We rent robot cells by the month to small machine shops and packers, and need a six-axis industrial robot arm for them.
The arms change hands often, are driven by beginners, and come back to us for checking between hires.

1. We take 400 arms a year.
2. It carries 6 kg, gripper included, with the centre of mass up to 100 mm ahead of the tool flange and 60 mm off its axis. Reach is 997 mm from the turning axis to the wrist centre.
3. Speed: at least 180°/s on the three main axes, 360°/s on the next two and 500°/s at the tool.
4. Travel: 300° in all at the base; forearm roll 160°, wrist bend 120° and tool 300°, each way.
5. It returns to a taught point within ±0.1 mm.
6. It weighs no more than 145 kg.
7. Our carts have four M16 threads on a 260 mm square. From its centre, x forward, they have 16 mm pins at (102, 130) and (−102, −130) and a 12 mm pin at (132, −100). Tools fit ISO 9409-1-40-4-M6.
8. Our cabinets supply 1.5 kVA, 200 V servo outputs and switched 24 V. Their two cables end in size 10B plugs with 42 female contacts.
9. Hirers need 12 conductors of 1.5 A and two air lines from the base (3/8 inch threads) to the rear of the forearm.
10. When power fails, the arm stays where it is.
11. A main axis driven into its end stop at full speed may damage only small pieces that we can change from outside.
12. We must be able to check every axis's zero with simple gauges, and change the battery without losing position.
13. It works among dust, swarf and coolant splash. Moving cables last 4,000 hours.
14. The maker should have a general machine shop with grinding and gear cutting, sheet-metal work, welding and plastics, and suppliers of forgings, castings, mouldings, extrusions, heat treatment and coatings.

## Design

**Six kilograms at the end of a metre**

The worst static case is the arm straight out and level. From the shoulder axis the load then hangs at up to 305 + 543 + 204 = 1,052 mm, its offset included, so the payload alone asks 6 × 9.81 × 1.05 = 62 N m. With estimated link masses, still to be weighed, the shoulder needs about 215 N m and the elbow 112 N m. At the wrist the load sits √(195² + 60²) = 204 mm from the bend axis: 12 N m, or 13 with the wrist's own weight.

Accuracy is harder than strength. One arc minute of play at the shoulder moves the tool by 0.31 mm.

**Where the reach comes from and where the motors sit**

The shoulder stands 150 mm ahead of the turning axis. The lower arm is 305 mm long, and the wrist centre lies 520 mm ahead of the elbow and 155 mm above it: 150 + 305 + √(520² + 155²) = 997.6 mm.

| Choice | Taken | Alternative | Why it loses |
|---|---|---|---|
| Shoulder | 150 mm forward | On the turning axis | Load lever grows from 1.05 to 1.20 m |
| Main reducers | Cycloidal, 121:1 | Planetary with 3′ of play | 0.9 mm at the tool |
| Main ratio | 121:1 | 171:1 | 5,000 rpm gives only 175°/s |
| Wrist motors | In the forearm | Behind the elbow, with nested shafts | Saves 6 N m of the elbow's 245, but adds shafts and gears through the roll joint |
| Base cables | Loop rolling round the pedestal | Hollow reducer | The motor must leave the axis and needs another gear stage |

**What each axis has to give**

| Axis | Needs, N m | Rated / peak, N m | Speed, °/s | Rating set by |
|---|---|---|---|---|
| Base turn | 380, to reach 180°/s in 0.2 s | 305 / 900 | 220 | 500 W motor |
| Shoulder | 215 | 412 / 1,029 | 200 | reducer |
| Elbow | 112 | 245 / 612 | 220 | reducer |
| Roll | 13 | 17 / 43 | 410 | 100 W motor |
| Bend | 13 | 18 / 43 | 410 | 100 W motor |
| Tool | 3.5 | 11 / 32 | 610 | 100 W motor |

The base needs its 380 N m (an estimated 24 kg m² × 15.7 rad/s²) only while it accelerates, so its peak counts.

The joints must hold the peaks. Six M12 screws clamp the shoulder: 6 × 55 kN × 0.12 × 47 mm = 1,860 N m. Six M10 at the elbow hold 6 × 38 × 0.12 × 37 = 1,010 N m. The wrist's strain-wave cups have only six M3 each, so a diamond-coated shim lies under them: 6 × 3.5 kN × 0.5 × 9.5 mm = 100 N m.

The main reducers bring their own main bearings. The forearm turns on a 70 × 100 mm crossed roller bearing. About 58 N m of tilting loads it with 2 × 58 / 0.084 = 1.4 kN, against a rating of 27.7 kN.

**A slim wrist with two belts**

The bend and tool motors lie crosswise in the forearm and drive 6 mm belts along its two sides. Bend uses an 80:1 strain-wave set on its own axis. Tool turn goes through spiral mitre gears to a 50:1 set behind the flange. The mitres run at π × 24 mm × 85 rev/s = 6.4 m/s, which is why their teeth are spiral. No cable enters the wrist, so tool turn is limited only by the controller.

**Beginners and end stops**

A steel dog under the turning disc meets a lug on the base. The drive's peak presses on it with 900 / 0.16 = 5.6 kN. Its 24 × 14 mm leg gives way at 24 × 14² / 4 × 225 MPa / 12.5 mm = 21 kN, which is meant to spare the lug, and two screws release it. Shoulder and elbow have polyurethane buffers on the lower arm, which meet flat faces 1° beyond the controlled range.

**Pieces and how they are made**

At 400 a year, sand patterns suit the large housings, and bar work suits the round parts.

| Pieces | Material | Process | What it asks of the shape |
|---|---|---|---|
| Base, turning head | cast iron | sand cast, milled, painted | draft, cored rooms; their mass stays low and near the turning axis |
| Lower arm, elbow casing, forearm, wrist body, rear and side covers, connector box | aluminium A356 | sand cast, milled, painted | even walls, bores reachable from open sides |
| Roll shaft, roll hub, nose, wrist housings, tool flange, and the small shafts, rings and caps of roll joint and wrist | steel C45 | turned, drilled; critical seats ground | related seats reachable in one holding |
| Output washer | 42CrMo4 | turned, ground | bore and bearing seat in one holding |
| Input gears, mitre gears | 16MnCr5 | turned, toothed, case-hardened, ground; mitre teeth lapped in pairs instead | run-out behind the hobbed teeth |
| Pulleys, motor base, roll motor plate, gland, saddles | aluminium 6061-T6 | turned or milled | plain profiles |
| Head lid, cable guard, plug bracket | steel DC01 | laser cut, bent | flanges that stop short of each other |
| Plates, blocks, stop dog | steel S235 | laser cut; dog milled from bar | through threads |
| Base cable trough | PP | cut, bent hot, welded | single curves |
| Coil drum and spool | PA12 | printed from powder | helical walls, which a simple mould could not release |

Motors with brakes and absolute encoders, reducers, bearings, belts, seals, connectors and buffers are bought.

**Leads through four moving joints**

The main harness rolls in a trough round the base pedestal. It rises behind the head and goes in a soft 36 mm hose through the lower arm into the elbow casing. It enters there parallel to the elbow axis, so that it twists as well as bends.

At the roll joint the wrist leads lie as a coil, 670 mm long in 3.56 turns, at a radius of 30 mm. Half a turn either way changes that to 26 or 35 mm. With a bundle 8.6 mm thick it stays between the spool (16.5 mm) and the drum (41.5 mm).

Sixteen conductors of 2 A, an earth and two 6 mm air lines end at the elbow casing.

**Assembly and the check between hires**

Trough and reducer seals go into the base, then the head with its two reducers, then the lower arm. The casing is built on the bench with its roll unit and bolted on. The finished forearm and wrist follow, then harnesses, connector box and covers.

Under the side covers, both wrist motors slide ±3 mm to tighten their belts. A 6 mm gauge pin checks zero on the first four axes (at the base with the head lid off), a key the bend, and a two-pin gauge the tool. The battery board is meant to have two sockets, so the new pack goes on before the old one comes off; the model connects only the first.

**Check against the brief**

| Need | Verdict |
|---|---|
| 400 a year | Processes chosen for it; not costed |
| 6 kg at the stated offset | Met by the drive ratings; link masses to be confirmed |
| 997 mm reach | Met: 997.6 mm |
| Speeds | Met: lowest values 200, 410 and 610°/s |
| Travel | Met in open positions: 340° in all; ±180°, ±135°, ±360°, against 300° in all and 160°, 120° and 300° each way. Folded, the arm has less, as its links would meet: about 275° at the base with the lower arm beyond 145°, and not the full roll with the elbow beyond −78°. The controller therefore lets the lower arm past 145° only with the base inside those 275°, and holds the roll at zero with the elbow beyond −78°. Both limits are set before the arm is released |
| ±0.1 mm | To be tested |
| 145 kg | To be confirmed by weighing; about 130 kg expected |
| Cart, tool flange, cabinet plugs | Met: bolt holes on 260 mm and three pin holes as asked; four M6 on 40 mm; two 10B inserts with 42 male pins |
| 1.5 kVA | To be tested: the motors' ratings add up to 2.15 kW, so they can't all run at full power together. The controller must cap their joint draw, and the speeds that this leaves must be worked out |
| Conductors and air | Met: 16 of 2 A for 12 of 1.5 A, two lines with Rc 3/8 threads |
| Holding without power | Brake on every motor; to be tested, the shoulder's at 215 / 121 = 1.8 N m |
| Full-speed end stop | To be tested on all three main axes. First each blow's energy, at the base 24 × 3.84² / 2 = 177 J, must be set against buffers, dog, lug and reducers |
| Zero and battery | Met: a gauge for each axis; with the cabinet on, its 5 V feeds the encoders during the change |
| Splash | To be tested: the 3 mm gap under the turning disc is overhung but not sealed, and needs a lip seal if coolant gets through |
| Cables, 4,000 h | To be tested, once the hose's bend is put right |
| Maker's processes | As listed, but for powder printing of the coil drum and spool, and the battery's circuit board: suppliers are still to be found |

Some points remain. The hose at the shoulder bends to an estimated 47 mm, where a sleeve this thick would like 54, so it is a wearing part. That stays open: before release its loop must be widened or the hose made thinner. The links can meet inside their ranges, so the controller gets interference limits. Besides those for base and roll, the lower arm can't lean back past −80° with the elbow beyond 30°, nor past −68° with the elbow beyond 90°, and the wrist is kept out of the space of base and head. These are settings, so the model's joints show only the full ranges. Bending the wrist also turns the tool slightly, which the controller must correct.

design.py (build123d, millimetres) builds the pieces and their assembly, and ends with product, the parts list, where each made piece names the folder of its shop programs. Its other words: bodies: what moves as one, the first standing still; joins: how the copies of a body hold; joints: a tree, each at 0 in the pose drawn; couples: gears, screws, belts and cables; order: each copy with the way it comes from, and how far; show: about six seconds of the product at work; stands: false if it is held, hung or bolted down; mounted: what a wall, door or bench holds; yearly: how many are made in a year; spec: the ratings, loads, sizes and flows of such a product; drives: what moves each axis; tools: tool points with their payload; harnesses: wires and cables with their ends, holds and runs, cut to length; tolerances: datums, sizes and fits that matter, by piece. Part 1 of 5:

FILE: design.py
"""Six-axis industrial arm, short-reach version: 6 kg payload, 997 mm reach. Axes S, L, U, R, B, T."""

import math
from collections import namedtuple
from functools import cache

from build123d import *


X, Y, Z = Vector(1, 0, 0), Vector(0, 1, 0), Vector(0, 0, 1)
PITCH = {3: 0.5, 4: 0.7, 5: 0.8, 6: 1, 8: 1.25, 9.728: 0.907, 10: 1.5, 12: 1.75, 14: 1, 25: 1.5, 30: 1.5}
CLEAR = {3: 3.4, 4: 4.5, 5: 5.5, 6: 6.6, 8: 9, 10: 11, 12: 13.5}
CAP_HEAD = {3: (5.5, 2.5), 4: (7, 3), 5: (8.5, 4), 6: (10, 5), 8: (13, 6), 10: (16, 8), 12: (18, 10)}  # ISO 4762: head and key
SUNK_HEAD = 2.24  # ISO 10642: the head, in diameters
PIPE = 9.728  # ISO 7 Rp 1/8
PLAY, BIG_PLAY = 0.03, 0.08  # off a spigot that slides into its pilot bore: up to 100 across, and above
SPLINE_PLAY, GROUND_PLAY = 0.01, 0.004  # off a circular spline's rim (h6), and off the ground spigot that centres a flexspline (h5)
SNUG, TIGHT = 0.006, 0.02  # interference of a pressed bearing ring: miniature, and thin-section
SLIP = 0.01  # off the seat of a bearing's other ring, which slides, so that no press goes through the balls
NIP = 0.2  # stays open beside a crossed roller bearing's ring, so that the screws clamp the ring itself

# Machined features. "at" lies on the finished face, "out" points out of the metal, "above" is the stock that may stand over it.
Holes = namedtuple("Holes", "at out d depth kind through sink above", defaults=("drill", False, None, 0))  # kind: drill, tap, ream, countersink; sink: (d, depth)
Bore = namedtuple("Bore", "at out steps fits above", defaults=((), 6))  # steps: (d, depth); depth 0 is a spot face
Flat = namedtuple("Flat", "at out along size r above", defaults=(10.5, 6))
Groove = namedtuple("Groove", "at out d width")  # in a bore; "at" lies on its deeper flank
Slots = namedtuple("Slots", "at out along d travel depth")  # round-ended; travel is from centre to centre
Turned = namedtuple("Turned", "outside inside edge", defaults=((), 0.4))  # steps (d, length) from z = 0; d = 0 inside is solid


def polar(r, degrees, z=0):
    return Vector(r * math.cos(math.radians(degrees)), r * math.sin(math.radians(degrees)), z)


def frame(origin, z_dir, x_dir=None):
    return (Plane(origin=origin, z_dir=z_dir) if x_dir is None else Plane(origin, x_dir, z_dir)).location


def point(place, *xyz):
    return (place * Pos(Vector(*xyz))).position


def way(place, *xyz):
    return point(place, Vector(*xyz).normalized()) - place.position


def circle(pcd, angles, z=0, place=Pos()):
    """Points of a bolt circle; angles is a list, or a count for even spacing."""
    return [point(place, polar(pcd / 2, a, z)) for a in ([360 * k / angles for k in range(angles)] if isinstance(angles, int) else angles)]


DIAGONALS, HALF_STEPS = (45, 135, 225, 315), [30 + 60 * k for k in range(6)]

# ---- Axes and pose
SHOULDER_X, SHOULDER_Z, ARM_LENGTH, ELBOW_RISE, FOREARM_LENGTH, FLANGE_X = 150, 450, 305, 155, 520, 95
POSE_S, POSE_L, POSE_U, POSE_B = 35, -37, -20, 95  # from: head forward, lower arm upright, forearm square to it, wrist straight
RANGE_S, RANGE_L, RANGE_R, RANGE_B, RANGE_T = (-170, 170), (-90, 155), (-180, 180), (-135, 135), (-360, 360)
RANGE_U = (-85, 120)  # with L it takes the forearm from 210 up to 240 down
# Inside these ranges the controller's interference limits keep the links apart: L above -80 with U beyond 30, and above -68 with U beyond 90;
# U above -78 with the forearm rolled; and the wrist outside base and head.
OVERRUN = 1  # degrees beyond its range at which L or U meets a buffer
ZERO_PIN = 6  # with an axis at zero, a gauge pin passes through two reamed holes across its joint; B takes a key, T a two-pin gauge
BASE = Rot(0, 0, -POSE_S)
HEAD = Pos()
ARM = Pos(SHOULDER_X, 0, SHOULDER_Z) * Rot(0, POSE_L, 0)
FORE = ARM * Pos(0, 0, ARM_LENGTH) * Rot(0, -POSE_U, 0) * Pos(0, 0, ELBOW_RISE)  # x is the roll axis
FORK = FORE * Pos(FOREARM_LENGTH, 0, 0)
WRIST = FORK * Rot(0, POSE_B, 0)

# ---- Cycloidal reducers: z = 0 is the seat of the case flange, the output looks along +z
Cycloid = namedtuple("Cycloid", "flange thick body front carrier face pcd screw out_pcd out_screw module pinion wheel gap dowel dowel_r")
S_RV = Cycloid(183, 22, 154, 40, 140, 48, 169, 8, 112, 12, 1.0, 18, 54, 42, 10, 32)
L_RV = Cycloid(159, 20, 134, 38, 118, 45, 147, 6, 94, 12, 0.8, 18, 54, 52, 10, 28)
U_RV = Cycloid(133, 19, 113, 35, 94, 42, 123, 5, 74, 10, 0.7, 18, 54, 38, 6, 23.5)
RV_REAR, RV_BORE, RV_PINS, RV_RATIO, RV_THREAD = 18, 34, 40, 121, 20
RV_WHEEL = (20, 12)  # the spur wheels' faces below the output face
CRANK = [(10, -14, 29), (13, -4, 14)]  # diameter, from, to: a crankshaft and the room that its two eccentrics sweep
O_RING, O_RING_Z = 2.5, -8  # on the case
SPIGOT_CORD, SPIGOT_GROOVE = 1.5, (2.3, 2)  # O-ring round a spigot, and its groove in the bore: over the diameter, and wide
BOLT_WASHER = {12: (13, 24, 2.5), 10: (10.5, 20, 2)}  # ISO 7089, 300 HV: the carrier bolts' 55 and 38 kN press on the casting with under 180 MPa
BOLT_RING, BOLT_RING_DEPTH = {12: 14, 10: 12}, 1.2  # an O-ring round each of these bolts, sunk in the seat of the carrier, keeps the grease in
DOWEL = {3: 8, 6: 16, 10: 24}  # ISO 8734: length by diameter
CASE_ANGLES, CARRIER_ANGLES = [11.25 + 22.5 * k for k in range(16)], (55, 90, 125, 235, 270, 305)
S_SEAT, L_SEAT, U_SEAT = 186, -10, -36
S_AXIS = frame((0, 0, S_SEAT), -Z, Y)  # in the head and in the base
L_AXIS = frame((SHOULDER_X, L_SEAT, SHOULDER_Z), -Y, -X)  # in the head
L_OUT = frame((0, L_SEAT, 0), -Y, X)  # in the lower arm
U_OUT = frame((0, U_SEAT, ARM_LENGTH), -Y, Z)  # in the lower arm
U_AXIS = frame((0, U_SEAT, -ELBOW_RISE), -Y, -X)  # in the elbow casing

# ---- Servo motors: z = 0 is the flange, the shaft looks along +z
Motor = namedtuple("Motor", "square corner flange pilot pcd hole screw stator brake cap encoder shaft reach key centre")
BIG = Motor(110, 146, 10, 95, 130, 9, 8, 76, 30, 64, 32, 19, 30, 6, 5)
MID = Motor(80, 104, 8, 70, 90, 6.6, 6, 76, 30, 64, 32, 14, 30, 5, 4)
SMALL = Motor(60, 80, 6, 50, 70, 5.5, 4, 44, 22, 40, 22, 8, 25, 0, 3)
SHAFT_FLAT = 3.5  # from the axis of an 8 mm shaft
GEAR_HUB = {BIG: (30, 47), MID: (25, 40)}  # input gear's hub and its lip seal's bore, DIN 3760
GEAR_START, GEAR_HUB_LENGTH, GEAR_TEETH, KEYWAY_LENGTH, KEY_LENGTH, CENTRE_THREAD = 4, 34, 10, 22, 20, 13

# ---- Strain wave sets, size 17: z = 0 is the circular spline's seat, the cup hangs below
SW_OD, SW_WIDTH, SW_PCD, SW_PITCH, SW_CUP = 60, 6.5, 54, 43.2, 21.4
SW_BOSS, SW_BOSS_THICK, SW_BORE, SW_OUT_PCD, SW_PLUG, SW_HUB, SW_HUB_TOP, SW_SET = 27.2, 3.6, 11, 19, 6.3, 18.8, 11.1, 8.8
R_SEAT, B_SEAT, T_SEAT = 67, 41.4, 49.5
OLDHAM_FLOAT, OLDHAM_SLEEVE, OLDHAM_RING, OLDHAM_DOG = 0.2, 12, (3.6, 6.4), (3, 1)  # the cam centres itself on its hub by so much; the ring's faces; a dog's width and height
FRICTION_SHIM = 0.2  # diamond-coated, under each flexspline: six M3 of class 12.9 then hold 100 N m
R_SET = frame((R_SEAT, 0, 0), -X, Z)  # in the elbow casing
B_SET = frame((0, B_SEAT, 0), Y, X)  # in the fork and in the wrist
T_SET = frame((T_SEAT, 0, 0), -X, Z)  # in the wrist
FLEX_CLAMP = Turned([(SW_BORE - GROUND_PLAY, 6.6), (27, 9)], [(6, 10.1), (11, 5.5)], 0.3)  # of B and T; the pilot bearing floats in it, 0.5 off the floor
FLEX_CLAMP_HOLES = Holes(circle(SW_OUT_PCD, 6, 15.6), Z, 3.4, 9, through=True, sink=(6, 6))
FLEX_CLAMP_WAY = Holes([polar(13.5, 30, 8.4)], polar(1, 30), 2, 11, through=True)  # lets spent grease out of the cup, past the pilot bearing
ROLL_CLAMP = Turned([(27, 3)], [(SW_BORE + 0.5, 3)], 0.3)
ROLL_CLAMP_HOLES = Holes(circle(SW_OUT_PCD, 6, 3), Z, CLEAR[3], 3, through=True)

# ---- Bearings and small bought parts
Bearing = namedtuple("Bearing", "bore outside width pitch roller crossed flange", defaults=(0, 0, False, None))
ROLL_BEARING, FLANGE_BEARING = Bearing(70, 100, 13, 84.2, 4.9, True), Bearing(30, 55, 10, 42.1, 3.8, True)
B6811, B6812, B6902, B688, B685 = Bearing(55, 72, 9, 63.5, 4.4), Bearing(60, 78, 10, 69, 4.5), Bearing(15, 28, 7), Bearing(8, 16, 5), Bearing(5, 11, 5)
F688 = B688._replace(flange=(18, 1.1))
CLIP_REACH, CLIP_WIDTH, CLIP_BAND, CLIP_LINER = {18: 17, 15: 16, 8: 14, 6: 13}, 15, 1, 1.8  # P-clips by size: from the bundle's middle to the screw
LOOP_CLIP, TUB_CLIP, BRANCH_CLIP, ELBOW_CLIP, CELL_CLIP = 18, 15, 8, 6, 15  # each a size under what it grips
WASHER, STANDOFF, SET_SCREW, CELL, AIR_DEPTH, INSERT_DEPTH = 0.8, 8, 5, (15.5, 50), 18, 8
EARTH_WASHER, TOOTHED_WASHER = (5.3, 10, 1), {5: (5.3, 10, 0.6), 6: (6.4, 11, 0.7)}  # ISO 7089 and DIN 6797 A
USER_BODY, USER_DEPTH, USER_FLANGE, USER_SCREWS = 26, 12, 3, [(x, y) for x in (-15, 15) for y in (-15, 15)]
CLIP_BLOCK, BLOCK_SCREWS = (34, 16, 8), (-6, 6)  # the base loop's two clips are closed on these at the bench; screws from outside the castings hold them
CLIP_BLOCK_OPS = {"clip thread": Holes([(CLIP_REACH[LOOP_CLIP], 0, CLIP_BLOCK[2])], Z, 6, CLIP_BLOCK[2], "tap", True),
                  "fixing threads": Holes([(x, 0, CLIP_BLOCK[2]) for x in BLOCK_SCREWS], Z, 5, CLIP_BLOCK[2], "tap", True)}
Buffer = namedtuple("Buffer", "d high stud reach")  # polyurethane on a steel plate with a stud
BUFFER = {"S": Buffer(25, 8, 6, 6), "L": Buffer(30, 20, 8, 10), "U": Buffer(25, 15, 6, 10)}
LUG_DRAFT, DRAFT = 2, math.tan(math.radians(1.5))


def dowel_holes(at, out, d):
    return Holes(at, out, d, DOWEL[d] / 2 + 0.5, "ream")


def countersunk(at, out, d, depth):
    return Holes(at, out, CLEAR[d], depth, "countersink", True, (SUNK_HEAD * d, 0))


def carrier_seat(axis, rv):
    """The dowel hole and the bolts' O-ring seats in the face that a cycloidal reducer's carrier bears on."""
    out = way(axis, -Z)
    return (dowel_holes(circle(2 * rv.dowel_r, [270], rv.face, axis), out, rv.dowel),
            Holes(circle(rv.out_pcd, CARRIER_ANGLES, rv.face, axis), out, CLEAR[rv.out_screw], 2, through=True, sink=(BOLT_RING[rv.out_screw] + 2 * SPIGOT_CORD, BOLT_RING_DEPTH)))


def case_seat(axis, rv, faced):
    """Pilot bore and threads for a cycloidal reducer's case."""
    out = way(axis, Z)
    return Bore(axis.position, out, [(faced, 0), (rv.body, RV_REAR + 2)], (rv.body,)), Holes(circle(rv.pcd, CASE_ANGLES, 0, axis), out, rv.screw, 8 + rv.screw, "tap")


def spigot_groove(floor, out, d):
    return Groove(Vector(floor) + out * 1.5, out, d + SPIGOT_GROOVE[0], SPIGOT_GROOVE[1])


def motor_seat(axis, rv, motor, faced, port, above=6):
    """Pilot, seal bore and threads for a main motor, and beside it the reducer's grease port with its way."""
    out, (hub, seal), port = way(axis, -Z), GEAR_HUB[motor], [point(axis, *port, -rv.gap)]
    return (Bore(point(axis, 0, 0, -rv.gap), out, [(faced, 0), (motor.pilot, 4), (seal, 12), (hub + 4, rv.gap - RV_REAR)], (motor.pilot, seal), above),
            Holes(circle(motor.pcd, DIAGONALS, -rv.gap, axis), out, motor.screw, 2 * motor.screw + 1.5, "tap"),
            Holes(port, out, PIPE, 10, "tap"), Holes(port, out, 6, rv.gap - RV_REAR - 1))


# ---- Base
FOOT, FOOT_THICK, FOOT_BOLTS, DRUM_R, DRUM_TOP, DRUM_BORE, STOCK = 300, 16, 260, 146, 187, 135, 3
NECK_X, NECK_HALF, NECK_TOP, BOX_Z = -168, 92, 132, 74
STOP_LUG, ZERO_X = (-167, 9.5, 169), -159  # rear x, half width, top
LUG_PLINTH = (50, 7)  # width and height
LOOP_R, LOOP_ANGLE = 117, 135  # the harness rolls round the pedestal on this radius, in a spiral guard
# The loop rolls in a trough of plastic sheet, hot-gas welded in a jig, clear of the casting, and a shelf carries its upper leg where that is longest
TRACK, TRACK_ANGLES, TROUGH_WALL, TROUGH_SHEET, TROUGH_RIM = (101, 132), (-110, 126), 2, 3, (142, 184)
TROUGH_PAD, TROUGH_FEET = 19, (186, (-100, -28, 44, 116))
TRACK_Z, SHELF_Z, SHELF_ANGLES, SHELF_LIP = TROUGH_PAD + TROUGH_SHEET, 156, (190, 248), (24, 40, 27)  # each end of the shelf is rolled down: radius, degrees and width
EARTH_LUG, EARTH_LUG_Y, EARTH_Z, EARTH_PITCH = (18, 32, 46), -40, 37, 16  # in the neck: depth, width and top
DRUM_TAPER, BASE_BLOCK = 3.2, frame(polar(131.5, LOOP_ANGLE, 33), polar(-1, LOOP_ANGLE), Z)  # the clip block's seat on the drum's wall
DRAIN_ANGLE, DRAIN_Z, DRAIN_R = 240, 127.5, 48  # spent grease leaves under the S reducer, through a rib to the drum's side


def on_drum(angle, z, half=0):
    """A point of the drum's outside, or where a screw's head of this radius comes to lie on it."""
    return polar(DRUM_R - DRUM_TAPER * (z - half - FOOT_THICK) / (DRUM_TOP - FOOT_THICK), angle, z)


BASE_OPS = {
    "sole": Flat((0, 0, 0), -Z, X, (380, 340)),
    "floor bolts": Holes([(x * FOOT_BOLTS / 2, y * FOOT_BOLTS / 2, FOOT_THICK) for x in (-1, 1) for y in (-1, 1)], Z, 18, FOOT_THICK, through=True, sink=(32, 1.6)),
    "locating holes": Holes([(102, 130, 0), (-102, -130, 0)], -Z, 16, FOOT_THICK, "ream", True),
    "locating hole": Holes([(132, -100, 0)], -Z, 12, FOOT_THICK, "ream", True),
    "carrier seat": Bore((0, 0, S_SEAT - S_RV.face + 5), Z, [(176, 0), (S_RV.carrier, 5)], (S_RV.carrier,)),
    "O-ring groove": spigot_groove((0, 0, S_SEAT - S_RV.face), Z, S_RV.carrier),
    "carrier bolts": Holes(circle(S_RV.out_pcd, CARRIER_ANGLES, S_RV.face + 21, S_AXIS), -Z, 13.5, 21, through=True, sink=(25, 2), above=2),
    **dict(zip(("carrier dowel hole", "bolt ring seats"), carrier_seat(S_AXIS, S_RV))),
    "drain": Holes([polar(DRAIN_R, DRAIN_ANGLE, S_SEAT - S_RV.face)], Z, 11, S_SEAT - S_RV.face - DRAIN_Z + 4),
    "drain way": Holes([on_drum(DRAIN_ANGLE, DRAIN_Z)], polar(1, DRAIN_ANGLE), 8, DRUM_R - DRAIN_R - 3, through=True, above=1),
    "drain port": Holes([on_drum(DRAIN_ANGLE, DRAIN_Z)], polar(1, DRAIN_ANGLE), PIPE, 10, "tap", above=1),
    "clip block screws": Holes([on_drum(LOOP_ANGLE, BASE_BLOCK.position.Z + z, CAP_HEAD[5][0] / 2) for z in BLOCK_SCREWS], polar(1, LOOP_ANGLE), CLEAR[5], 15, through=True),
    "zero hole": Holes([(ZERO_X, 0, STOP_LUG[2])], Z, ZERO_PIN, 6, "ream"),
    "neck face": Flat((NECK_X, 0, NECK_TOP / 2), -X, Y, (230, 170)),
    "box threads": Holes([(NECK_X, y, BOX_Z + z) for y in (-79, 79) for z in (-40, 40)], -X, 6, 13, "tap"),
    "earth threads": Holes([(NECK_X, EARTH_LUG_Y + side * EARTH_PITCH / 2, EARTH_Z) for side in (-1, 1)], -X, 5, 12, "tap"),  # the lug's face is left bare
    "trough threads": Holes(circle(*TROUGH_FEET, TROUGH_PAD), Z, 5, 10, "tap"),
}

# ---- Connector box and plates: z points rearward from the base's neck, y is up
BOX_SIZE, BOX_DEPTH, BOX_WALL, PLATE_THICK = (250, 130), 80, 6, 4
BOX = frame((NECK_X, 0, BOX_Z), -X, -Y)
PLATE = BOX * Pos(0, 0, BOX_DEPTH)
PLATE_SCREWS = [(x, y) for x in (-116, 0, 116) for y in (-56, 56)]
BOX_OPS = {
    "foot": Flat((0, 0, 0), -Z, X, (280, 160)),
    "rim": Flat((0, 0, BOX_DEPTH), Z, X, (280, 160)),
    "screw holes": Holes([(x, y, 7) for x in (-79, 79) for y in (-40, 40)], Z, 6.6, 7, through=True, sink=(12, 1.6)),
    "plate threads": Holes([(x, y, BOX_DEPTH) for x, y in PLATE_SCREWS], Z, 5, 11, "tap"),
}
MAIN_SOCKETS, SOCKET_CUTOUT, SOCKET_SCREWS = [(26, 0), (-30, 0)], (35, 66), (32, 83)  # size 10B bulkhead housings, EN 175301-801
USER_IN, AIR_IN, EARTH_AT = (-86, 24), [(-72, -26), (-101, -26)], (-62, -48)
BATTERY_AT, BATTERY_WINDOW, BATTERY_PLATE, BATTERY_THICK, BATTERY_SCREWS = (83, 0), (54, 84), (64, 108), 6, [(0, -47.5), (0, 47.5)]
BOARD_SIZE, BOARD_AT, BOARD_HOLES, CELL_AT = (44, 44), (0, 18), [(-17, -17), (17, 17)], (0, -31)

# ---- Turning head
DISC_R, DISC_LOW, DISC_TOP, DOG_R, HOUSING_R = 170, 190, 208, 160, 100
TUB_R, TUB_HALF, TUB_FRONT, TUB_WALL = 205, 118, -76, 8
LID_LOW, LID_HIGH, LID_RAMP, SHEET = 257, 290, -141, 3
LID_RELIEF = 0.3  # the lid bears on its lower seat, and liquid gasket fills this gap at the upper one
LID_SCREWS = [(-194, -36, LID_LOW), (-194, 36, LID_LOW), (-158, -108, LID_LOW), (-158, 108, LID_LOW), (-88, -108, LID_HIGH), (-88, 108, LID_HIGH)]
COLUMN = [(200, 56, 143, -56, 84, 3, 0), (240, 57, 150, -44, 74, 3, 0), (290, 58, 176, -36, 62, 3, 0), (340, 60, 202, -14, 52, 3.4, 0),
          (390, 66, 222, -8, 44, 4, 0), (440, 70, 232, -6, 36, 4, 0)]  # z, x from and to, y from and to, fullness, parting
COLUMN_POCKET = [(82, 240, 10), (126, 240, 10), (168, 332, 10), (84, 340, 10)]  # open to the far side
L_STOP_R, L_FACES = 120, (-128, 160)  # the column's two radial stop faces, in degrees from upright
L_ZERO = (-22, 117)  # from the shoulder, forward and up
HEAD_BLOCK = frame(polar(106.5, LOOP_ANGLE, DISC_LOW), -Z, polar(1, LOOP_ANGLE - 6))  # toed in, so that the loop meets the trough's rim gently
GUARD_Y, GUARD_ROOF = -140, 92
GUARD = [(-74, 210), (-74, 264), (6, 340), (50, 346), (90, 284), (70, 222), (70, 210)]
GUARD_SCREWS = [(-63, 220), (-63, 252), (35, 220)]
GUARD_BLOCK, GUARD_BLOCK_LENGTH, GUARD_CLIP_X = frame((-12, GUARD_Y, 276), Y, Z), 50, -17  # inside the guard; it carries a clip for the harness
GUARD_BLOCK_OPS = {name: Holes([(x, 0, CLIP_BLOCK[2]) for x in spots], Z, 6, CLIP_BLOCK[2], "tap", True) for name, spots in (("fixing threads", (-2, 18)), ("clip thread", [GUARD_CLIP_X]))}
CONDUIT, SADDLE_SCREWS, SADDLE_WIDTH = 35, 50, 20  # saddles and bush close 1 under the hose
SADDLE_THREADS = Holes([(x * SADDLE_SCREWS / 2, 0, 0) for x in (-1, 1)], -Z, 5, 14, "tap")
GUARD_SADDLE = frame((51, GUARD_Y, 301), Y, X) * Rot(0, 0, 27)
BRANCH_AT = (-10, 116)  # where the S and L motor cables are clipped to the disc
TUB_CLIP_R, TUB_CLIP_ANGLE = 121, 222  # and the arm's harness, where it has risen into the tub
RISER_SLOT, RISER_ANGLES, KERB_WALL, KERB_TOP = 36, (156, 178, 200), 6, 216  # the harness rises through this slot, and a kerb keeps grit out of it
MOTOR_BASE_Z, MOTOR_BASE_PCD = S_SEAT + RV_REAR + 2, 132
S_PORT = polar(73, 80, 230)  # its way opens beside the motor base's rim
MOTOR_BASE = Turned([(146, 10), (108 - BIG_PLAY, 12)], [(GEAR_HUB[MID][0] + 4, 10), (GEAR_HUB[MID][1], 8), (MID.pilot, 4)], 0.5)
MOTOR_BASE_OPS = {
    "screw holes": Holes(circle(MOTOR_BASE_PCD, 6), -Z, 5.5, 10, through=True, sink=(10, 5.5)),
    "motor threads": Holes(circle(MID.pcd, DIAGONALS, 22), Z, MID.screw, 13.5, "tap"),
}
HEAD_OPS = {
    **dict(zip(("S case seat", "S case threads"), case_seat(S_AXIS, S_RV, 196))),
    "O-ring groove": spigot_groove((0, 0, MOTOR_BASE_Z + 17), -Z, 108),
    "motor base threads": Holes(circle(MOTOR_BASE_PCD, 6, MOTOR_BASE_Z + 10), -Z, 5, 9, "tap"),
    **dict(zip(("L case seat", "L case threads"), case_seat(L_AXIS, L_RV, 206))),
    **dict(zip(("L motor seat", "L motor threads", "L grease port", "L grease way"), motor_seat(L_AXIS, L_RV, BIG, 152, (-66, 0)))),
    "S grease port": Holes([S_PORT], Z, PIPE, 10, "tap"),
    "S grease way": Holes([S_PORT], Z, 6, 15),
    "dog threads": Holes(circle(2 * DOG_R, [7.5 + 15 * k for k in range(-4, 8)], DISC_LOW), -Z, 8, DISC_TOP - DISC_LOW, "tap", True),
    "dog dowel hole": dowel_holes([(DOG_R, 0, DISC_LOW)], -Z, 10),
    "branch clip thread": Holes([(BRANCH_AT[0], BRANCH_AT[1] + CLIP_REACH[BRANCH_CLIP], DISC_LOW)], -Z, 6, DISC_TOP - DISC_LOW, "tap", True),
    "tub clip thread": Holes([polar(TUB_CLIP_R - CLIP_REACH[TUB_CLIP], TUB_CLIP_ANGLE, KERB_TOP)], Z, 6, 12, "tap"),
    "clip block screws": Holes([point(HEAD_BLOCK, x, 0, DISC_LOW - DISC_TOP) for x in BLOCK_SCREWS], Z, CLEAR[5], DISC_TOP - DISC_LOW, through=True, sink=(10, 3.5)),
    "S zero hole": Holes([(ZERO_X, 0, DISC_LOW)], -Z, ZERO_PIN, DISC_TOP - DISC_LOW, "ream", True),
    "L zero hole": Holes([(SHOULDER_X + L_ZERO[0], 41, SHOULDER_Z + L_ZERO[1])], Y, ZERO_PIN, 22, "ream", True),
    "lower lid seat": Flat((LID_RAMP - 36, 0, LID_LOW), Z, X, (80, 280)),
    "upper lid seat": Flat((-92, 0, LID_HIGH - LID_RELIEF), Z, X, (52, 280)),
    "lid threads": Holes(LID_SCREWS, Z, 5, 10, "tap"),
    "guard seat": Flat((0, GUARD_Y, 244), -Y, X, (190, 70)),
    "guard threads": Holes([(x, GUARD_Y, z) for x, z in GUARD_SCREWS], -Y, 6, 11, "tap"),
    "lifting eye thread": Holes([(146, 30, 578)], Z, 10, 18, "tap"),
}
HEAD_OPS["S case seat"] = HEAD_OPS["S case seat"]._replace(steps=[(196, 0), (S_RV.body, RV_REAR + 12), (108, 46)], fits=(S_RV.body, 108), above=4)
DOG, DOG_PAD = (24, 62, 18, 14, 49), -36  # radial width, length, plate, leg's width, height
DOG_OPS = {
    "screw holes": Holes([polar(DOG_R, a, -DOG[2]) - X * DOG_R for a in (-7.5, 7.5)], -Z, 9, DOG[2], through=True, sink=(14, 7)),
    "dowel hole": dowel_holes([(0, 0, 0)], Z, 10),
    "pad thread": Holes([(0, DOG[3] / 2, DOG_PAD)], Y, 6, DOG[3], "tap", True),
}

# ---- Lower arm: a box beam along z, with a flat outer face, between two round hubs. Its sides are counted toward -y
ARM_PARTING, ARM_INNER, ARM_FACE, ARM_RIDGE, ARM_BELLY = 54, 40, 117, 6, 5  # the last two: radii of the outer and inner edges
SHOULDER_HUB, ELBOW_HUB = (96, 6, 74, 79), (79, 38.5, 78, 78)  # radius at the parting, inner side, radius of the face, and the face
# Rows are z, half width at the parting and at the face, and the face. It climbs from the shoulder hub as a hood, and steps down to the elbow
ARM_ROWS = [(0, 66, 64, 73), (30, 70, 60, 87), (60, 70, 53, 104), (92, 58, 48, ARM_FACE), (125, 52, 48, ARM_FACE), (165, 55, 52, ARM_FACE),
            (212, 60, 58, ARM_FACE), (242, 60, 58, 102), (ARM_LENGTH, 60, 58, 100)]
TUNNEL = [(56, 43, 72, 92), (76, 42, 62, 102), (96, 41, 54, 109), (125, 41, 48, 109), (165, 44, 48, 109), (208, 49, 48, 107), (250, 49, 50, 94)]  # z, half width, floor and roof
LOWER_WINDOW = [(-45, 23, 14), (45, 23, 14), (25, 91, 24), (-25, 91, 24)]
UPPER_WINDOW = [(50, 236, 40), (20, 168, 15)]  # its side, from the recess downward
RECESS_R, RECESS_Y, LEDGE_Y, LEDGE_Z = 50, -92, -84, 263
SADDLE_RIB = 23  # from the inner side to the saddle's seat in the tunnel
ARM_SADDLE = frame((-5, -ARM_INNER - SADDLE_RIB, 153), -Y, X) * Rot(0, 0, 18)
U_FACES, U_STOP_R, U_STOP_Y = (69, -57), (101, 87), -25  # the casing's radial stop faces, on its front rib and on its lug, and where their buffers strike
U_ZERO_ANGLE, U_ZERO_R = 60, 87


def radial(centre_z, degrees):
    """About a joint that lies along y: z points outward at so many degrees forward of upright, x the way they count."""
    return Pos(0, 0, centre_z) * Rot(0, degrees, 0)


def buffer_seat(face, r, y, sense, size):
    """On a drafted lug, for a buffer that meets a radial face squarely."""
    return face * frame((-sense * size.high, y, r), polar(1, 90 - sense * (90 - LUG_DRAFT)), Z)


L_STOPS = [buffer_seat(radial(0, face - end - sense * OVERRUN), L_STOP_R, 0, sense, BUFFER["L"]) for face, end, sense in zip(L_FACES, RANGE_L, (-1, 1))]
U_STOPS = [buffer_seat(radial(ARM_LENGTH, face - end - sense * OVERRUN), r, U_STOP_Y, sense, BUFFER["U"]) for face, end, r, sense in zip(U_FACES, RANGE_U, U_STOP_R, (-1, 1))]
ARM_OPS = {
    "shoulder cup": Bore((0, L_SEAT - 2.5, 0), Y, [(204, 0), (164, 26), (138, 37.5), (L_RV.carrier, 42.5)], (L_RV.carrier,), 8),
    "elbow cup": Bore((0, U_SEAT - 2.5, ARM_LENGTH), Y, [(137, 24), (117, 34.5), (U_RV.carrier, 39.5)], (U_RV.carrier,), 2),
    "shoulder O-ring groove": spigot_groove(point(L_OUT, 0, 0, L_RV.face), Y, L_RV.carrier),
    "elbow O-ring groove": spigot_groove(point(U_OUT, 0, 0, U_RV.face), Y, U_RV.carrier),
    "shoulder bolts": Holes(circle(L_RV.out_pcd, CARRIER_ANGLES, 70, L_OUT), -Y, 13.5, 25, through=True, sink=(25, 13), above=22),
    "elbow bolts": Holes(circle(U_RV.out_pcd, CARRIER_ANGLES, U_SEAT - RECESS_Y, U_OUT), -Y, 11, 14, through=True, sink=(21, 2)),
    "grease outlets": Holes([(46, -78, 0), (0, RECESS_Y, ARM_LENGTH)], -Y, PIPE, 24, "tap", True, above=3),
    "saddle screws": Holes([point(ARM_SADDLE, x * SADDLE_SCREWS / 2, 0, -SADDLE_RIB) for x in (-1, 1)], Y, 5.5, SADDLE_RIB, through=True, sink=(10, 7)),
    **dict(zip(("shoulder dowel hole", "shoulder ring seats"), carrier_seat(L_OUT, L_RV))),
    **dict(zip(("elbow dowel hole", "elbow ring seats"), carrier_seat(U_OUT, U_RV))),
    **{f"{a} buffer thread {k + 1}": Holes([seat.position], way(seat, Z), BUFFER[a].stud, BUFFER[a].reach + 2, "tap") for a, stops in (("L", L_STOPS), ("U", U_STOPS)) for k, seat in enumerate(stops)},
    "L zero hole": Holes([(L_ZERO[0], 16, L_ZERO[1])], Y, ZERO_PIN, 7, "ream"),
    "U zero hole": Holes([point(radial(ARM_LENGTH, U_ZERO_ANGLE), 0, 13 - ARM_PARTING, U_ZERO_R)], Y, ZERO_PIN, 26, "ream", True),
}
ARM_OPS["U buffer thread 2"] = ARM_OPS["U buffer thread 2"]._replace(depth=16, through=True)

# ---- Elbow casing and rear cover, about the roll axis
CASING_REAR, CASING_FRONT, HATCH_Y, USER_OUT = 63, 196, 70, Vector(102, -83, 35)
# The barrel has eight flats. It steps out ahead of the hose, and tapers from there to the roll bearing
# Rows are x, top, bottom, the half width of both, the near side (toward -y) with its upper and lower crease, and the far side
BARREL = [(60, 63, -72, 34, 72, 38, -46, 66), (154, 63, -72, 34, 72, 38, -46, 66), (158, 66.5, -72, 40, 81, 44, -47, 66), (164, 66.5, -72, 40, 81, 44, -47, 66),
          (199, 66.5, -66.5, 30, 66, 31, -34, 66)]
BARREL_ROOM = [(78, 55, -63, 32, 63, 34, -42, 58), (156, 55, -63, 32, 63, 34, -42, 58), (164, 58, -63, 37, 71, 39, -42, 58), (172, 58, -62, 35, 68, 36, -40, 58)]
BARREL_CREASE, BARREL_DRAFT = 10, math.tan(math.radians(2))
PADS, PAD_HALF = {"rear pad": (77, 103, 74, [90]), "front pad": (144, 188, 71, [154, 178])}, 20  # from and to along x, top, and the rows of threads
NECK = [(-168, 0, 62, -28, 3, 3, 0), (-138, -30, 80, -32, 12, 3.4, 0), (-112, 0, 122, -33, 26, 3.6, 0), (-92, 46, 157, -34, 33, 3.6, 0),
        (-72, 65, 176, -39, 39, 3.4, 0), (-40, 70, 190, -46, 46, 3, 0)]  # as COLUMN
NECK_ROOM = [(-102, 60, 112, -22, 19, 3.4, 0), (-92, 67, 130, -25, 24, 3.4, 0), (-72, 80, 156, -30, 30, 3.4, 0), (-40, 86, 166, -34, 34, 3, 0)]
INLET, INLET_R = frame((112, -78, -29), -Y, X), 31.5  # the hose comes in along the U axis, so that it twists as much as it bends
HOOD_R, HOOD_HIGH, HOOD_END, HOOD_RIB = 39, 9, -55, (34, 9)  # a horseshoe guards its gland, from this angle round to a rib at the top
# The hose ends in a gland: four screws draw its ring home, which squeezes the bush against a shoulder, and so onto the hose
CONDUIT_BUSH, GLAND_ROOM, GLAND_SPIGOT, GLAND_THICK, GLAND_PCD = (CONDUIT, 44, 18), 16, 3, 4.5, 52
CONDUIT_GLAND = Turned([(CONDUIT_BUSH[1] - 0.2, GLAND_SPIGOT), (63, GLAND_THICK)], [(CONDUIT + 1.5, GLAND_SPIGOT + GLAND_THICK)])
GLAND_HOLES = countersunk(circle(GLAND_PCD, DIAGONALS, GLAND_SPIGOT + GLAND_THICK), Z, 4, GLAND_THICK)
HATCH_AT, HATCH_SIZE, HATCH_SCREWS, HATCH_PORTS = (124, -6), (108, 76), [(x, y) for x in (-47, 47) for y in (-31, 31)], [(-18, -7), (30, -15), (30, 12)]
HATCH = frame((HATCH_AT[0], HATCH_Y, HATCH_AT[1]), Y, -X)
REAR_ROWS = [(-47, -65, 51, -52, 52, 2.3, 0), (-4, -68, 58, -59, 59, 2.3, 0), (66, -70, 62, -63, 63, 2.3, 0)]  # x, z from and to, y from and to, fullness, parting
REAR_WALL, REAR_ROUND, REAR_LIP, REAR_SCREWS = 4, 13, 8, [(-52, 27), (52, 27), (-53, -33), (53, -33), (0, 56), (0, -64)]
SHAFT_SEAL, SHAFT_SEAL_X, SEAL_BOSS_X = (28, 40, 7), 97.5, 101  # keeps the R reducer's grease out of the cable room; DIN 3760
FEED_HOLE, WRIST_HOLE, ROLL_HOLE = (26, -45), (25, 43), (12, 21)  # y and z of the cable ways
WRIST_BUSH, FEED_BUSH = (6.5, 16, 15), (10, 24, 15)  # bore, hole and length: each hole passes the plugs, and a split bush then closes it
HATCH_GLAND, HATCH_BUSH = (25, 30, 10, 12), (6, 18, 16)  # thread, across flats, thread's length and head's; its insert grips the U motor's leads
CLIP_POST, CLIP_POST_AT = (6, 10, 60, 10), Vector(0, 1, -ELBOW_RISE - 62)  # carries these leads' clip beside the motor: thread, across flats, length, stud
# The wrist harness is coiled between a spool on the roll shaft and a drum on the bulkhead, and tied to each. The drum is open toward the hatch
BULKHEAD_X, COIL_POST, COIL_POSTS, COIL_WALL, COIL_LENGTH, COIL_D = BARREL_ROOM[0][0], (3, 5.5, 25, 6), (72, (115, 200, 285)), 2.5, 67, 88
COIL_X, SPOOL_D, SPOOL_SCREW = BULKHEAD_X + COIL_POST[2], 33, frame((0, 0, 162), polar(1, 270))
SPOOL_HOLE = Holes([point(SPOOL_SCREW, 0, 0, SPOOL_D / 2)], way(SPOOL_SCREW, Z), CLEAR[4], 3, through=True, sink=(8, 0.6))
# The drum's end wall is one turn of a helix, with the lead coming in at its step, and a rib on the spool goes on from it and keeps the turns apart
COIL_PITCH, RAMP_TURNS, RAMP_START, RIB_TURNS, RIB_END, RIB_R, RIB_THICK = 11, 0.95, (-8, COIL_X + COIL_WALL / 2), 2.6, (122, 154.5), 39.5, 1.5  # start and end: angle and x
TIE_R, DRUM_TIE, SPOOL_TIE, TRUNK_TIE = 28, -22, 135, (278, 140)  # radius and angles on ramp and rib; angle and x under the drum
DRUM_WINDOW, DRUM_SCREW_SEAT = (-12, 92), 2
DRUM_HOLES = Holes(circle(*COIL_POSTS, COIL_X + 14), Z, CLEAR[3], 14, through=True, sink=(6.5, 14 - DRUM_SCREW_SEAT))
TRUNK_TIE_HOLES = Holes([polar(COIL_D / 2, TRUNK_TIE[0], TRUNK_TIE[1] + side * 6) for side in (-1, 1)], polar(1, TRUNK_TIE[0]), 5.5, 3, through=True)
R_OUTLET = (71, -72, 7)
RING_PCD, RING_ANGLES = 116, [22.5 + 45 * k for k in range(8)]
CASING_OPS = {
    **dict(zip(("U case seat", "U case threads"), case_seat(U_AXIS, U_RV, 150))),
    **dict(zip(("U motor seat", "U motor threads", "U grease port", "U grease way"), motor_seat(U_AXIS, U_RV, MID, 110, (0, 48), 32))),
    "zero hole": Holes([point(radial(-ELBOW_RISE, U_ZERO_ANGLE), 0, -34, U_ZERO_R)], -Y, ZERO_PIN, 8, "ream", sink=(10, 2.5)),
    "rear face": Flat((CASING_REAR, 0, 2), -X, Y, (180, 152)),
    "spline seat": Bore((CASING_REAR, 0, 0), -X, [(SW_OD, R_SEAT - CASING_REAR), (46, 27), (SHAFT_SEAL[1], SHAFT_SEAL_X - CASING_REAR)], (SW_OD, SHAFT_SEAL[1])),
    "datum bore": Bore((SEAL_BOSS_X, 0, 0), X, [(32, 6)], (32,), 1),  # bored with the bearing seat; the spline seat is then set true to it within 0.005
    "spline threads": Holes(circle(SW_PCD, 12, 0, R_SET), -X, 3, 7, "tap"),
    "plate threads": Holes(circle(SMALL.pcd, 4, R_SEAT - CASING_REAR, R_SET), -X, 4, 11, "tap"),
    "cover threads": Holes([(CASING_REAR, y, z) for y, z in REAR_SCREWS], -X, 4, 10, "tap"),
    "feed hole": Holes([(CASING_REAR, *FEED_HOLE)], -X, FEED_BUSH[1], 17, through=True),
    "bush hole": Holes([(CASING_REAR, *WRIST_HOLE)], -X, WRIST_BUSH[1], 17, through=True),
    "drum threads": Holes([(CASING_REAR, p.X, p.Y) for p in circle(*COIL_POSTS)], -X, 3, BULKHEAD_X - CASING_REAR, "tap", True, (4, 6)),
    "bearing seat": Bore((CASING_FRONT, 0, 0), X, [(160, 0), (100, 15), (90, 26)], (100,)),
    "ring threads": Holes(circle(RING_PCD, RING_ANGLES, 0, frame((CASING_FRONT, 0, 0), X, Y)), X, 5, 13, "tap"),
    **{name: Flat(((x0 + x1) / 2, 0, top), Z, X, (50, 56), above=STOCK + 0.2) for name, (x0, x1, top, rows) in PADS.items()},
    "pad threads": Holes([(x, y, top) for x0, x1, top, rows in PADS.values() for x in rows for y in (-12, 12)], Z, 6, 8, "tap"),  # for the user's equipment
    "socket seat": Bore(USER_OUT, -Y, [(54, 0), (32, 13)]),
    "socket threads": Holes([USER_OUT + (x, 0, z) for x, z in USER_SCREWS], -Y, 3, 8.5, "tap"),
    "conduit seat": Bore(INLET.position, -Y, [(64, 0), (CONDUIT_BUSH[1], GLAND_SPIGOT + GLAND_ROOM), (CONDUIT - 2, 25)], (), HOOD_HIGH + 1),
    "gland threads": Holes(circle(GLAND_PCD, DIAGONALS, 0, INLET), -Y, 4, 12.5, "tap"),
    "clip post thread": Holes([CLIP_POST_AT], Y, CLIP_POST[0], CLIP_POST[3] + 3, "tap", sink=(13, 2)),
    "hatch face": Flat(HATCH.position, Y, X, (134, 102)),
    "hatch threads": Holes([point(HATCH, x, y, 0) for x, y in HATCH_SCREWS], Y, 4, 8.5, "tap"),
    "grease inlet": Holes([(187.5, -69, 0)], -Y, 6, 19, "tap", True, (12, 1), 6),
    "grease vent": Holes([(187.5, 66, 0)], Y, 5, 16, "tap", True, (10, 1.6), 2),
    "gear grease outlet": Holes([R_OUTLET], -Y, 6, 9, "tap", sink=(10, 1), above=3),
    "gear grease way": Holes([R_OUTLET], -Y, 4.5, 51.5, through=True, above=3),
}
REAR_OPS = {
    "rim": Flat((CASING_REAR, 0, -4), X, Y, (160, 160)),
    "screw holes": Holes([(CASING_REAR, y, z) for y, z in REAR_SCREWS], X, 4.5, REAR_LIP, through=True),
}

# ---- Roll unit
R_MOTOR_X, ROLL_BEARING_X, FOREARM_ROOT = R_SEAT - SMALL.reach, 181, 224
R_INPUT_SEAL, T_INPUT_SEAL = (12, 22, 7), (10, 22, 7)  # DIN 3760
WAVE_SPACER, END_WASHER = Turned([(R_INPUT_SEAL[0], 11)], [(8, 11)]), (3.2, 12, 1.5)  # between them the end screw clamps the wave generator
ROLL_PLATE = Turned([(82, 21)], [(SMALL.pilot, 3.5), (16, 2.5), (R_INPUT_SEAL[1], 8), (SW_OD, 7)])
ROLL_PORTS = (135, 225)  # vent and grease inlet; the key for the wave generator's set screws passes through them
# The wrist's two plug pairs snap into a bracket that arches over the R motor; a finger on it takes the tie of their leads
BRACKET_POST, BRACKET_SCREWS, BRACKET_SHEET, BRACKET_RING = (3, 5.5, 30, 6), circle(73, (22, 158)), 2, (31, 48)
INLINE_R, INLINE = 39.5, {"power": (6, 121), "encoder": (7, 59)}  # Micro-Fit: pins in a row, and angle
FINGER_Y, FINGER_ROOT, FINGER = 38, -12, [(12, 5), (6, 6), (12, 4)]  # its steps beyond the bend: width and length
ROLL_PLATE_OPS = {
    "screw holes": Holes(circle(SMALL.pcd, 4), -Z, 4.5, 21, through=True, sink=(8, 5)),
    "motor threads": Holes(circle(SMALL.pcd, DIAGONALS), -Z, 4, 10.5, "tap"),
    "post threads": Holes(BRACKET_SCREWS, -Z, BRACKET_POST[0], BRACKET_POST[3] + 1.5, "tap"),
    **{f"grease way {k + 1}": Holes([polar(41, a, 16.3)], polar(1, a), 3.4, 11.5, through=True) for k, a in enumerate(ROLL_PORTS)},
    **{f"grease port {k + 1}": Holes([polar(41, a, 16.3)], polar(1, a), 6, 8, "tap") for k, a in enumerate(ROLL_PORTS)},
}
# The shaft carries both the bearing and the flexspline, on seats that are ground in one holding; its rim shields the bearing's grease
ROLL_SPIGOT, ROLL_SEAT, HUB_WEB = 3.4, 9, 12
ROLL_SHAFT = Turned([(SW_BORE - GROUND_PLAY, ROLL_SPIGOT), (SHAFT_SEAL[0], 84.4), (89, 7), (78, 1), (ROLL_BEARING.bore, ROLL_SEAT)])
ROLL_SHAFT_END, ROLL_SHAFT_HEAD = [sum(length for d, length in ROLL_SHAFT.outside[k:]) for k in (0, 2)]
HUB_SCREWS = (0, 120, 180, 240, 300)
ROLL_SHAFT_OPS = {
    "flexspline threads": Holes(circle(SW_OUT_PCD, HALF_STEPS, ROLL_SPIGOT), -Z, 3, 7, "tap"),
    "spool thread": Holes([point(SPOOL_SCREW, 0, 0, SHAFT_SEAL[0] / 2) + Z * (ROLL_SHAFT_END - ROLL_SEAT - ROLL_BEARING_X)], way(SPOOL_SCREW, Z), 4, 7, "tap"),
    "hub threads": Holes(circle(48, HUB_SCREWS, ROLL_SHAFT_END), Z, 6, ROLL_SHAFT_HEAD, "tap", True),
    "bush hole": Holes([(*ROLL_HOLE, ROLL_SHAFT_END)], Z, WRIST_BUSH[1], ROLL_SHAFT_HEAD, through=True),
}
ROLL_RING = Turned([(100 - PLAY, 2 + NIP), (132, 14.5 - NIP)], [(90, 6.5), (100, 10)], 0.6)
ROLL_RING_OPS = {"screw holes": Holes(circle(RING_PCD, RING_ANGLES, 16.5), Z, 5.5, 14.5, through=True, sink=(10, 5.5)), "zero hole": Holes(circle(RING_PCD, [270], 16.5), Z, ZERO_PIN, 8, "ream")}
FOREARM_BOLTS = [(y, z) for y in (-19, 19) for z in (-54, 54)]
HUB_SEAT_LENGTH = ROLL_BEARING.width - ROLL_SEAT - NIP
HUB_FACE = HUB_SEAT_LENGTH + FOREARM_ROOT - ROLL_BEARING_X - ROLL_BEARING.width
ROLL_HUB = Turned([(ROLL_BEARING.bore, HUB_SEAT_LENGTH), (80, 17.5), (131, 12.5), (78 - PLAY, 4)], [(20, HUB_WEB), (66, HUB_FACE + 4 - HUB_WEB)], 0.6)
ROLL_HUB_OPS = {
    "screw holes": Holes(circle(48, HUB_SCREWS, HUB_WEB), Z, 6.6, HUB_WEB, through=True),
    "cable hole": Holes([(*ROLL_HOLE, HUB_WEB)], Z, WRIST_BUSH[1], HUB_WEB, through=True),
    "forearm threads": Holes([(y, z, HUB_FACE) for y, z in FOREARM_BOLTS], Z, 8, 12.5, "tap", True),
    "dowel hole": dowel_holes(circle(RING_PCD, [90], HUB_FACE), Z, 6),
    "zero hole": Holes(circle(RING_PCD, [270], HUB_FACE), Z, ZERO_PIN, 12.5, "ream", True),
}

# ---- Belts, 4.5 pitch
BELT_PITCH, BELT_WIDTH, BELT_Y, BELT_LAND, BELT_BACK, GROOVE = 4.5, 6, 58.8, 0.38, 0.7, (3, 1.85)
BELT_TOOTH = [(0.45, 1.65), (1.0, 1.25), (1.3, 0.5), (1.35, 0)]
Belt = namedtuple("Belt", "teeth driven driver")
B_BELT, T_BELT = Belt(124, 24, 22), Belt(86, 21, 20)


def pitch_radius(teeth):
    return teeth * BELT_PITCH / (2 * math.pi)


def centres(belt):
    straight = (belt.teeth - (belt.driven + belt.driver) / 2) * BELT_PITCH / 2
    return straight - (pitch_radius(belt.driven) - pitch_radius(belt.driver)) ** 2 / (2 * straight)


PULLEY_KEY, PULLEY_KEYWAY = (2, 6), (2.8, 5.1)  # DIN 6885, in the driven pulleys: width and length; floor and roof from the axis
PULLEY_SET_SCREW = Holes([(9, 0, 8)], X, 3, 6, "tap", True)  # in the motors' pulleys, on the flat


def pulley(teeth, driven):
    """The blank, and where its teeth begin and end. An end screw clamps it to its shaft's shoulder. The two pulleys of a belt have their rims on opposite sides."""
    tips = round(2 * (pitch_radius(teeth) - BELT_LAND), 2)
    if driven:
        return Turned([(round(tips + 4), 1.6), (tips, 6.9), (10, 1.5)], [(13, 1.5), (8, 8.5)], 0.2), (1.6, 8.5)
    return Turned([(11.5, 1), (18, 13.3), (round(tips + 4), 1.2), (tips, 7.5)], [(8, 22.2), (13, 0.8)], 0.2), (15.5, 23)


# ---- Forearm and side covers
FORE_HALF, FORE_SIDE, ROOT_R, ROOT_FRONT, FORK_GAP, FORK_THROAT, MOTOR_Y, CHEEK_BORE, CHEEK_PCD = 45, 50, 67, 238, 40, 420, 37, 65, 73
B_MOTOR_X, T_MOTOR_X = FOREARM_LENGTH - centres(B_BELT), FOREARM_LENGTH - centres(T_BELT)
B_MOTOR, T_MOTOR = frame((B_MOTOR_X, MOTOR_Y, 0), Y, -Z), frame((T_MOTOR_X, -MOTOR_Y, 0), -Y, Z)
TAKE_UP, NUT_PLATE = 3, (44, 4)  # each motor slides so far either way in slots to tighten its belt; window and thickness of the plate that its screws go into
ZERO_KEY_SEAT = Slots([(0, FORK_GAP - 1, -47)], -Z, Y, 4, 12, 5.5)  # runs from the fork's cheek into the wrist
COVER_LENGTH, COVER_HEIGHT, COVER_WALL, COVER_LIP = 279, 20, 3.5, 5
COVER_SCREWS = [(40.5, 0)] + [(x, z) for x in (-28, -92, -180) for z in (-40.5, 40.5)]  # from the bend axis

FOREARM_OPS = {
    "root": Bore((FOREARM_ROOT, 0, 0), -X, [(150, 0), (78, 5)], (78,)),
    "root bolts": Holes([(FOREARM_ROOT, y, z) for y, z in FOREARM_BOLTS], -X, 9, ROOT_FRONT - FOREARM_ROOT, through=True),
    "dowel hole": dowel_holes([(FOREARM_ROOT, 0, RING_PCD / 2)], -X, 6),
    "zero pin way": Holes([(FOREARM_ROOT, 0, -RING_PCD / 2)], -X, ZERO_PIN + 1, 28, through=True),
    "zero key seat": ZERO_KEY_SEAT._replace(at=[X * FOREARM_LENGTH + ZERO_KEY_SEAT.at[0]]),
    **{f"bolt seat {k + 1}": Flat((ROOT_FRONT + 15, math.copysign(33, y), math.copysign(46.8, z)), Z * math.copysign(1, z), X, (30, 49), 3.5, 22) for k, (y, z) in enumerate(FOREARM_BOLTS)},
}
for side, name, motor in ((1, "bend", B_MOTOR), (-1, "twist", T_MOTOR)):
    FOREARM_OPS |= {
        f"{name} shoulder": Flat((272, side * FORE_SIDE, 0), Y * side, X, (63, 130), above=19),
        f"{name} side": Flat((440, side * FORE_SIDE, 0), Y * side, X, (280, 110), 1, STOCK),
        f"{name} cheek bore": Bore((FOREARM_LENGTH, side * FORE_SIDE, 0), Y * side, [(CHEEK_BORE, 12)], (CHEEK_BORE,)),
        f"{name} housing threads": Holes(circle(CHEEK_PCD, DIAGONALS, FORE_SIDE, frame((FOREARM_LENGTH, 0, 0), Y * side, X)), Y * side, 4, 10, "tap", True),
        f"{name} cover threads": Holes([(FOREARM_LENGTH + x, side * FORE_SIDE, z) for x, z in COVER_SCREWS[:5]], Y * side, 5, 12, "tap", True),
        f"{name} rear cover threads": Holes([(FOREARM_LENGTH + x, side * FORE_SIDE, z) for x, z in COVER_SCREWS[5:]], Y * side, 5, 9, "tap"),
        f"{name} pilot slot": Slots([point(motor, 0, 0, FORE_SIDE - MOTOR_Y)], Y * side, X, SMALL.pilot + 0.2, 2 * TAKE_UP, 17),
        f"{name} screw slots": Slots(circle(SMALL.pcd, DIAGONALS, FORE_SIDE - MOTOR_Y, motor), Y * side, X, SMALL.hole, 2 * TAKE_UP, 14),
        f"{name} motor seat": Flat(motor.position, Y * -side, X, (64 + 2 * TAKE_UP, 67), above=5),
    }
COVER_OPS = {
    "rim": Flat((-117, 0, 0), -Z, X, (360, 120)),
    "screw holes": Holes([(x, y, COVER_LIP) for x, y in COVER_SCREWS], Z, 5.5, COVER_LIP, through=True),
    **{f"notch {k + 1}": Flat(Vector(x, y, COVER_LIP) + out * 5, Z, out, (20, 10), 4.9, COVER_HEIGHT - COVER_LIP + 0.5)
       for k, (x, y) in enumerate(COVER_SCREWS) for out in [Y * math.copysign(1, y) if y else X]},
}

# ---- Wrist
WRIST_R, WRIST_HALF, NOSE_D, NOSE_X, NOSE_PCD, HOUSING_FLAT, INPUT_BEARING = 43, 38.5, 76, 47, 67, 32, 48.7
CIRCLIP_X, CIRCLIP_Y, CIRCLIP_GROOVE = 29, 23, (29.4, 1.3)  # DIN 472, 28
WRIST_OPS = {
    "bend side": Bore((0, WRIST_HALF, 0), Y, [(92, 0), (72 - TIGHT, 15.5), (66, 18.5 + FRICTION_SHIM)], (72 - TIGHT,)),
    "flexspline pilot": Holes([(0, B_SEAT - SW_CUP - FRICTION_SHIM, 0)], Y, SW_BORE, 7, "ream", True),
    "flexspline threads": Holes(circle(SW_OUT_PCD, HALF_STEPS, -SW_CUP - FRICTION_SHIM, B_SET), Y, 3, 7, "tap", True),
    "pinion side": Bore((0, -WRIST_HALF, 0), -Y, [(92, 0), (78 - TIGHT, 10.5), (72, 11.5), (28, 22.5), (26, 51.5)], (78 - TIGHT, 28)),
    "pinion circlip groove": Groove(-Y * CIRCLIP_Y, -Y, *CIRCLIP_GROOVE),
    "gear circlip groove": Groove(X * CIRCLIP_X, X, *CIRCLIP_GROOVE),
    "nose side": Bore((NOSE_X, 0, 0), X, [(84, 0), (SW_OD, 6), (28, 25), (26, 39)], (SW_OD, 28)),
    "nose threads": Holes(circle(NOSE_PCD, DIAGONALS, T_SEAT - NOSE_X, T_SET), X, 4, 13, "tap"),
    "grease ports": Holes([(0, 0, WRIST_R), (35.5, 0, NOSE_D / 2)], Z, 6, 9, "tap", sink=(10, 1), above=2),
    "grease ways": Holes([(0, 0, WRIST_R), (35.5, 0, NOSE_D / 2)], Z, 3, 31, through=True, above=2),
    "bend grease inlet": Holes([(0, 19, -WRIST_R)], -Z, 6, 8, "tap"),  # the bevel room's port is the vent of B and T
    "bend grease way": Holes([(0, 19, -WRIST_R)], -Z, 5, 18),
    "zero key seat": ZERO_KEY_SEAT,
}
BEND_HOUSING = Turned([(55 - SLIP, 9), (60, 7.5), (CHEEK_BORE - PLAY, 10.5), (80, 4)], [(46, 18.4), (SW_OD, 12.6)])
BEND_HOUSING_OPS = {"screw holes": Holes(circle(CHEEK_PCD, DIAGONALS, 31), Z, 4.5, 4, through=True), "spline threads": Holes(circle(SW_PCD, 12, 18.4), Z, 3, 5.5, "tap"),
                    "jacking threads": Holes(circle(CHEEK_PCD, (90, 270), 31), Z, 4, 4, "tap", True), "flat": Flat((HOUSING_FLAT + 12, 0, 26.5), Z, X, (24, 80))}
# The flange of the B input bearing is shut in between cap and retainer, which locates the shaft both ways
RETAINER_PCD, RETAINER_SEAT, RETAINER_THICK = 33, 3.7, 3
BEND_CAP = Turned([(SW_OD - PLAY, 3.1), (44, RETAINER_SEAT - 3.1), (20 - 2 * PLAY, 1)], [(44, 0.8), (F688.outside, F688.width - F688.flange[1])], 0.2)
BEND_CAP_OPS = {"screw holes": Holes(circle(SW_PCD, 12), -Z, 3.4, 3.1, through=True), "retainer threads": Holes(circle(RETAINER_PCD, 3, 0.8), -Z, 3, RETAINER_SEAT - 0.8, "tap", True)}
BEND_RETAINER = Turned([(43, RETAINER_THICK)], [(20, 1 + F688.flange[1]), (14.5, 0.9)], 0.2)
RETAINER_HOLES = countersunk(circle(RETAINER_PCD, 3, RETAINER_THICK), Z, 3, RETAINER_THICK)
PILOT_SEAT, HUB_SEAT, INPUT_SEAT, BEVEL_SEAT = GROUND_SEATS = 5 + SNUG, 7.98, 8 - SLIP, 15 + SNUG
SHAFT_GROOVE = (7.6, 0.9)  # DIN 471, 8
INPUT_NOSE = [(PILOT_SEAT, 5), (6.5, 0.8), (HUB_SEAT, 2.3), SHAFT_GROOVE, (HUB_SEAT, SW_HUB_TOP)]  # pilot bearing, shoulder, circlip, wave generator
PULLEY_END = [(INPUT_SEAT, 13.5 - NIP)]  # bearing and pulley, clamped together by the end screw
BEND_SHAFT = Turned([*INPUT_NOSE, (10, 1), *PULLEY_END], edge=0.2)
FORK_SHIM = (60.1, 64.9, 0.5)  # picked at assembly to take up the wrist's end play
PINION_HOUSING = Turned([(60 - SLIP, B6812.width + FORK_SHIM[2]), (CHEEK_BORE - PLAY, 11.5), (80, 4)], [(48, 10), (T_INPUT_SEAL[1], 8), (13.5, 2.2), (16, 5.8)])  # its small bearing floats
PINION_HOUSING_OPS = {"screw holes": Holes(circle(CHEEK_PCD, DIAGONALS, 26), Z, 4.5, 4, through=True), "jacking threads": Holes(circle(CHEEK_PCD, (90, 270), 26), Z, 4, 4, "tap", True),
                      "flat": Flat((HOUSING_FLAT + 12, 0, 21.5), Z, X, (24, 80))}
BEVEL_MODULE, BEVEL_TEETH, BEVEL_BACKLASH = 1.5, 16, 0.1  # the pair's backlash, half off each gear
# Spiral mitre gears, as they run at 6.4 m/s. Their flanks are ball-milled on the dividing head, not generated, and lapped as a pair after hardening
BEVEL_SPIRAL, BEVEL_MIDDLE, PINION_HAND = 35, 15, 1  # the spiral angle holds so far from the apex; the gear has the other hand
BEVEL_FLANK, BEVEL_ROOT = (1.4, 0.9, 0.45, 0.05, -0.3, -0.6), 0.45  # in modules: heights over the pitch cone, and the round root below the last
BEVEL_SHIM = (15.1, 19, 0.5)  # behind each gear; picked from the measured seats to set the mesh
BEVEL_BLANK = [(10.5, 9), (12.6, 10.8), (12.6, 11.4), (10, 14)]  # radius, and distance from the cones' apex
STEM_GROOVE, STEM_LAND = (14.4, 1.3), (15 - PLAY, 1.5)  # a snap ring behind each bearing takes the thrust that draws a spiral gear into mesh
STEM_SEAT, STEM_LOCK = [(BEVEL_SEAT, 7.5), STEM_GROOVE, STEM_LAND], STEM_GROOVE[1] + STEM_LAND[1]
PINION_STEM = Turned([(18.5, 1.5), *STEM_SEAT, (T_INPUT_SEAL[0], INPUT_BEARING - CIRCLIP_Y - STEM_LOCK), *PULLEY_END], edge=0.2)
GEAR_STEM = Turned([(18.5, 7.5), *STEM_SEAT, (12, T_SEAT - SW_PLUG - CIRCLIP_X - STEM_LOCK), *INPUT_NOSE[::-1]], edge=0.2)


def wave_flat(z):
    return {"flat for the set screw": Flat((SHAFT_FLAT, 0, z), X, Y, (16, 6), 2.5, 0.6)}


def pulley_end(z):
    return {"keyway": Slots([(4, 0, z - 4.1)], X, Z, PULLEY_KEY[0], PULLEY_KEY[1] - PULLEY_KEY[0], 4 - PULLEY_KEYWAY[0]), "end thread": Holes([(0, 0, z)], Z, 3, 7.5, "tap")}


BEND_SHAFT_Y, SHAFT_END_Y = 27.6, INPUT_BEARING + PULLEY_END[0][1]
BEND_SHAFT_OPS, PINION_OPS, GEAR_OPS = wave_flat(11.3) | pulley_end(SHAFT_END_Y - BEND_SHAFT_Y), pulley_end(SHAFT_END_Y), wave_flat(T_SEAT - SW_PLUG + SW_SET)
NOSE_LENGTH, NOSE_SEAT, NOSE_COVER_THICK = 34.1, 8, 8.2  # the nose seats both the circular spline and the flange bearing, ground in one holding; the cover clamps the bearing
NOSE = Turned([(NOSE_D, NOSE_LENGTH)], [(SW_OD, T_SEAT - NOSE_X), (46, NOSE_X + NOSE_LENGTH - NOSE_SEAT - T_SEAT), (FLANGE_BEARING.outside, NOSE_SEAT)])
NOSE_OPS = {"screw holes": Holes(circle(NOSE_PCD, DIAGONALS), -Z, 4.5, NOSE_LENGTH, through=True), "spline threads": Holes(circle(SW_PCD, 12, T_SEAT - NOSE_X), -Z, 3, 7, "tap")}
NOSE_COVER = Turned([(NOSE_D, NOSE_COVER_THICK)], [(FLANGE_BEARING.outside, FLANGE_BEARING.width - NOSE_SEAT - NIP), (51, 2.4), (58, 4)], 0.3)
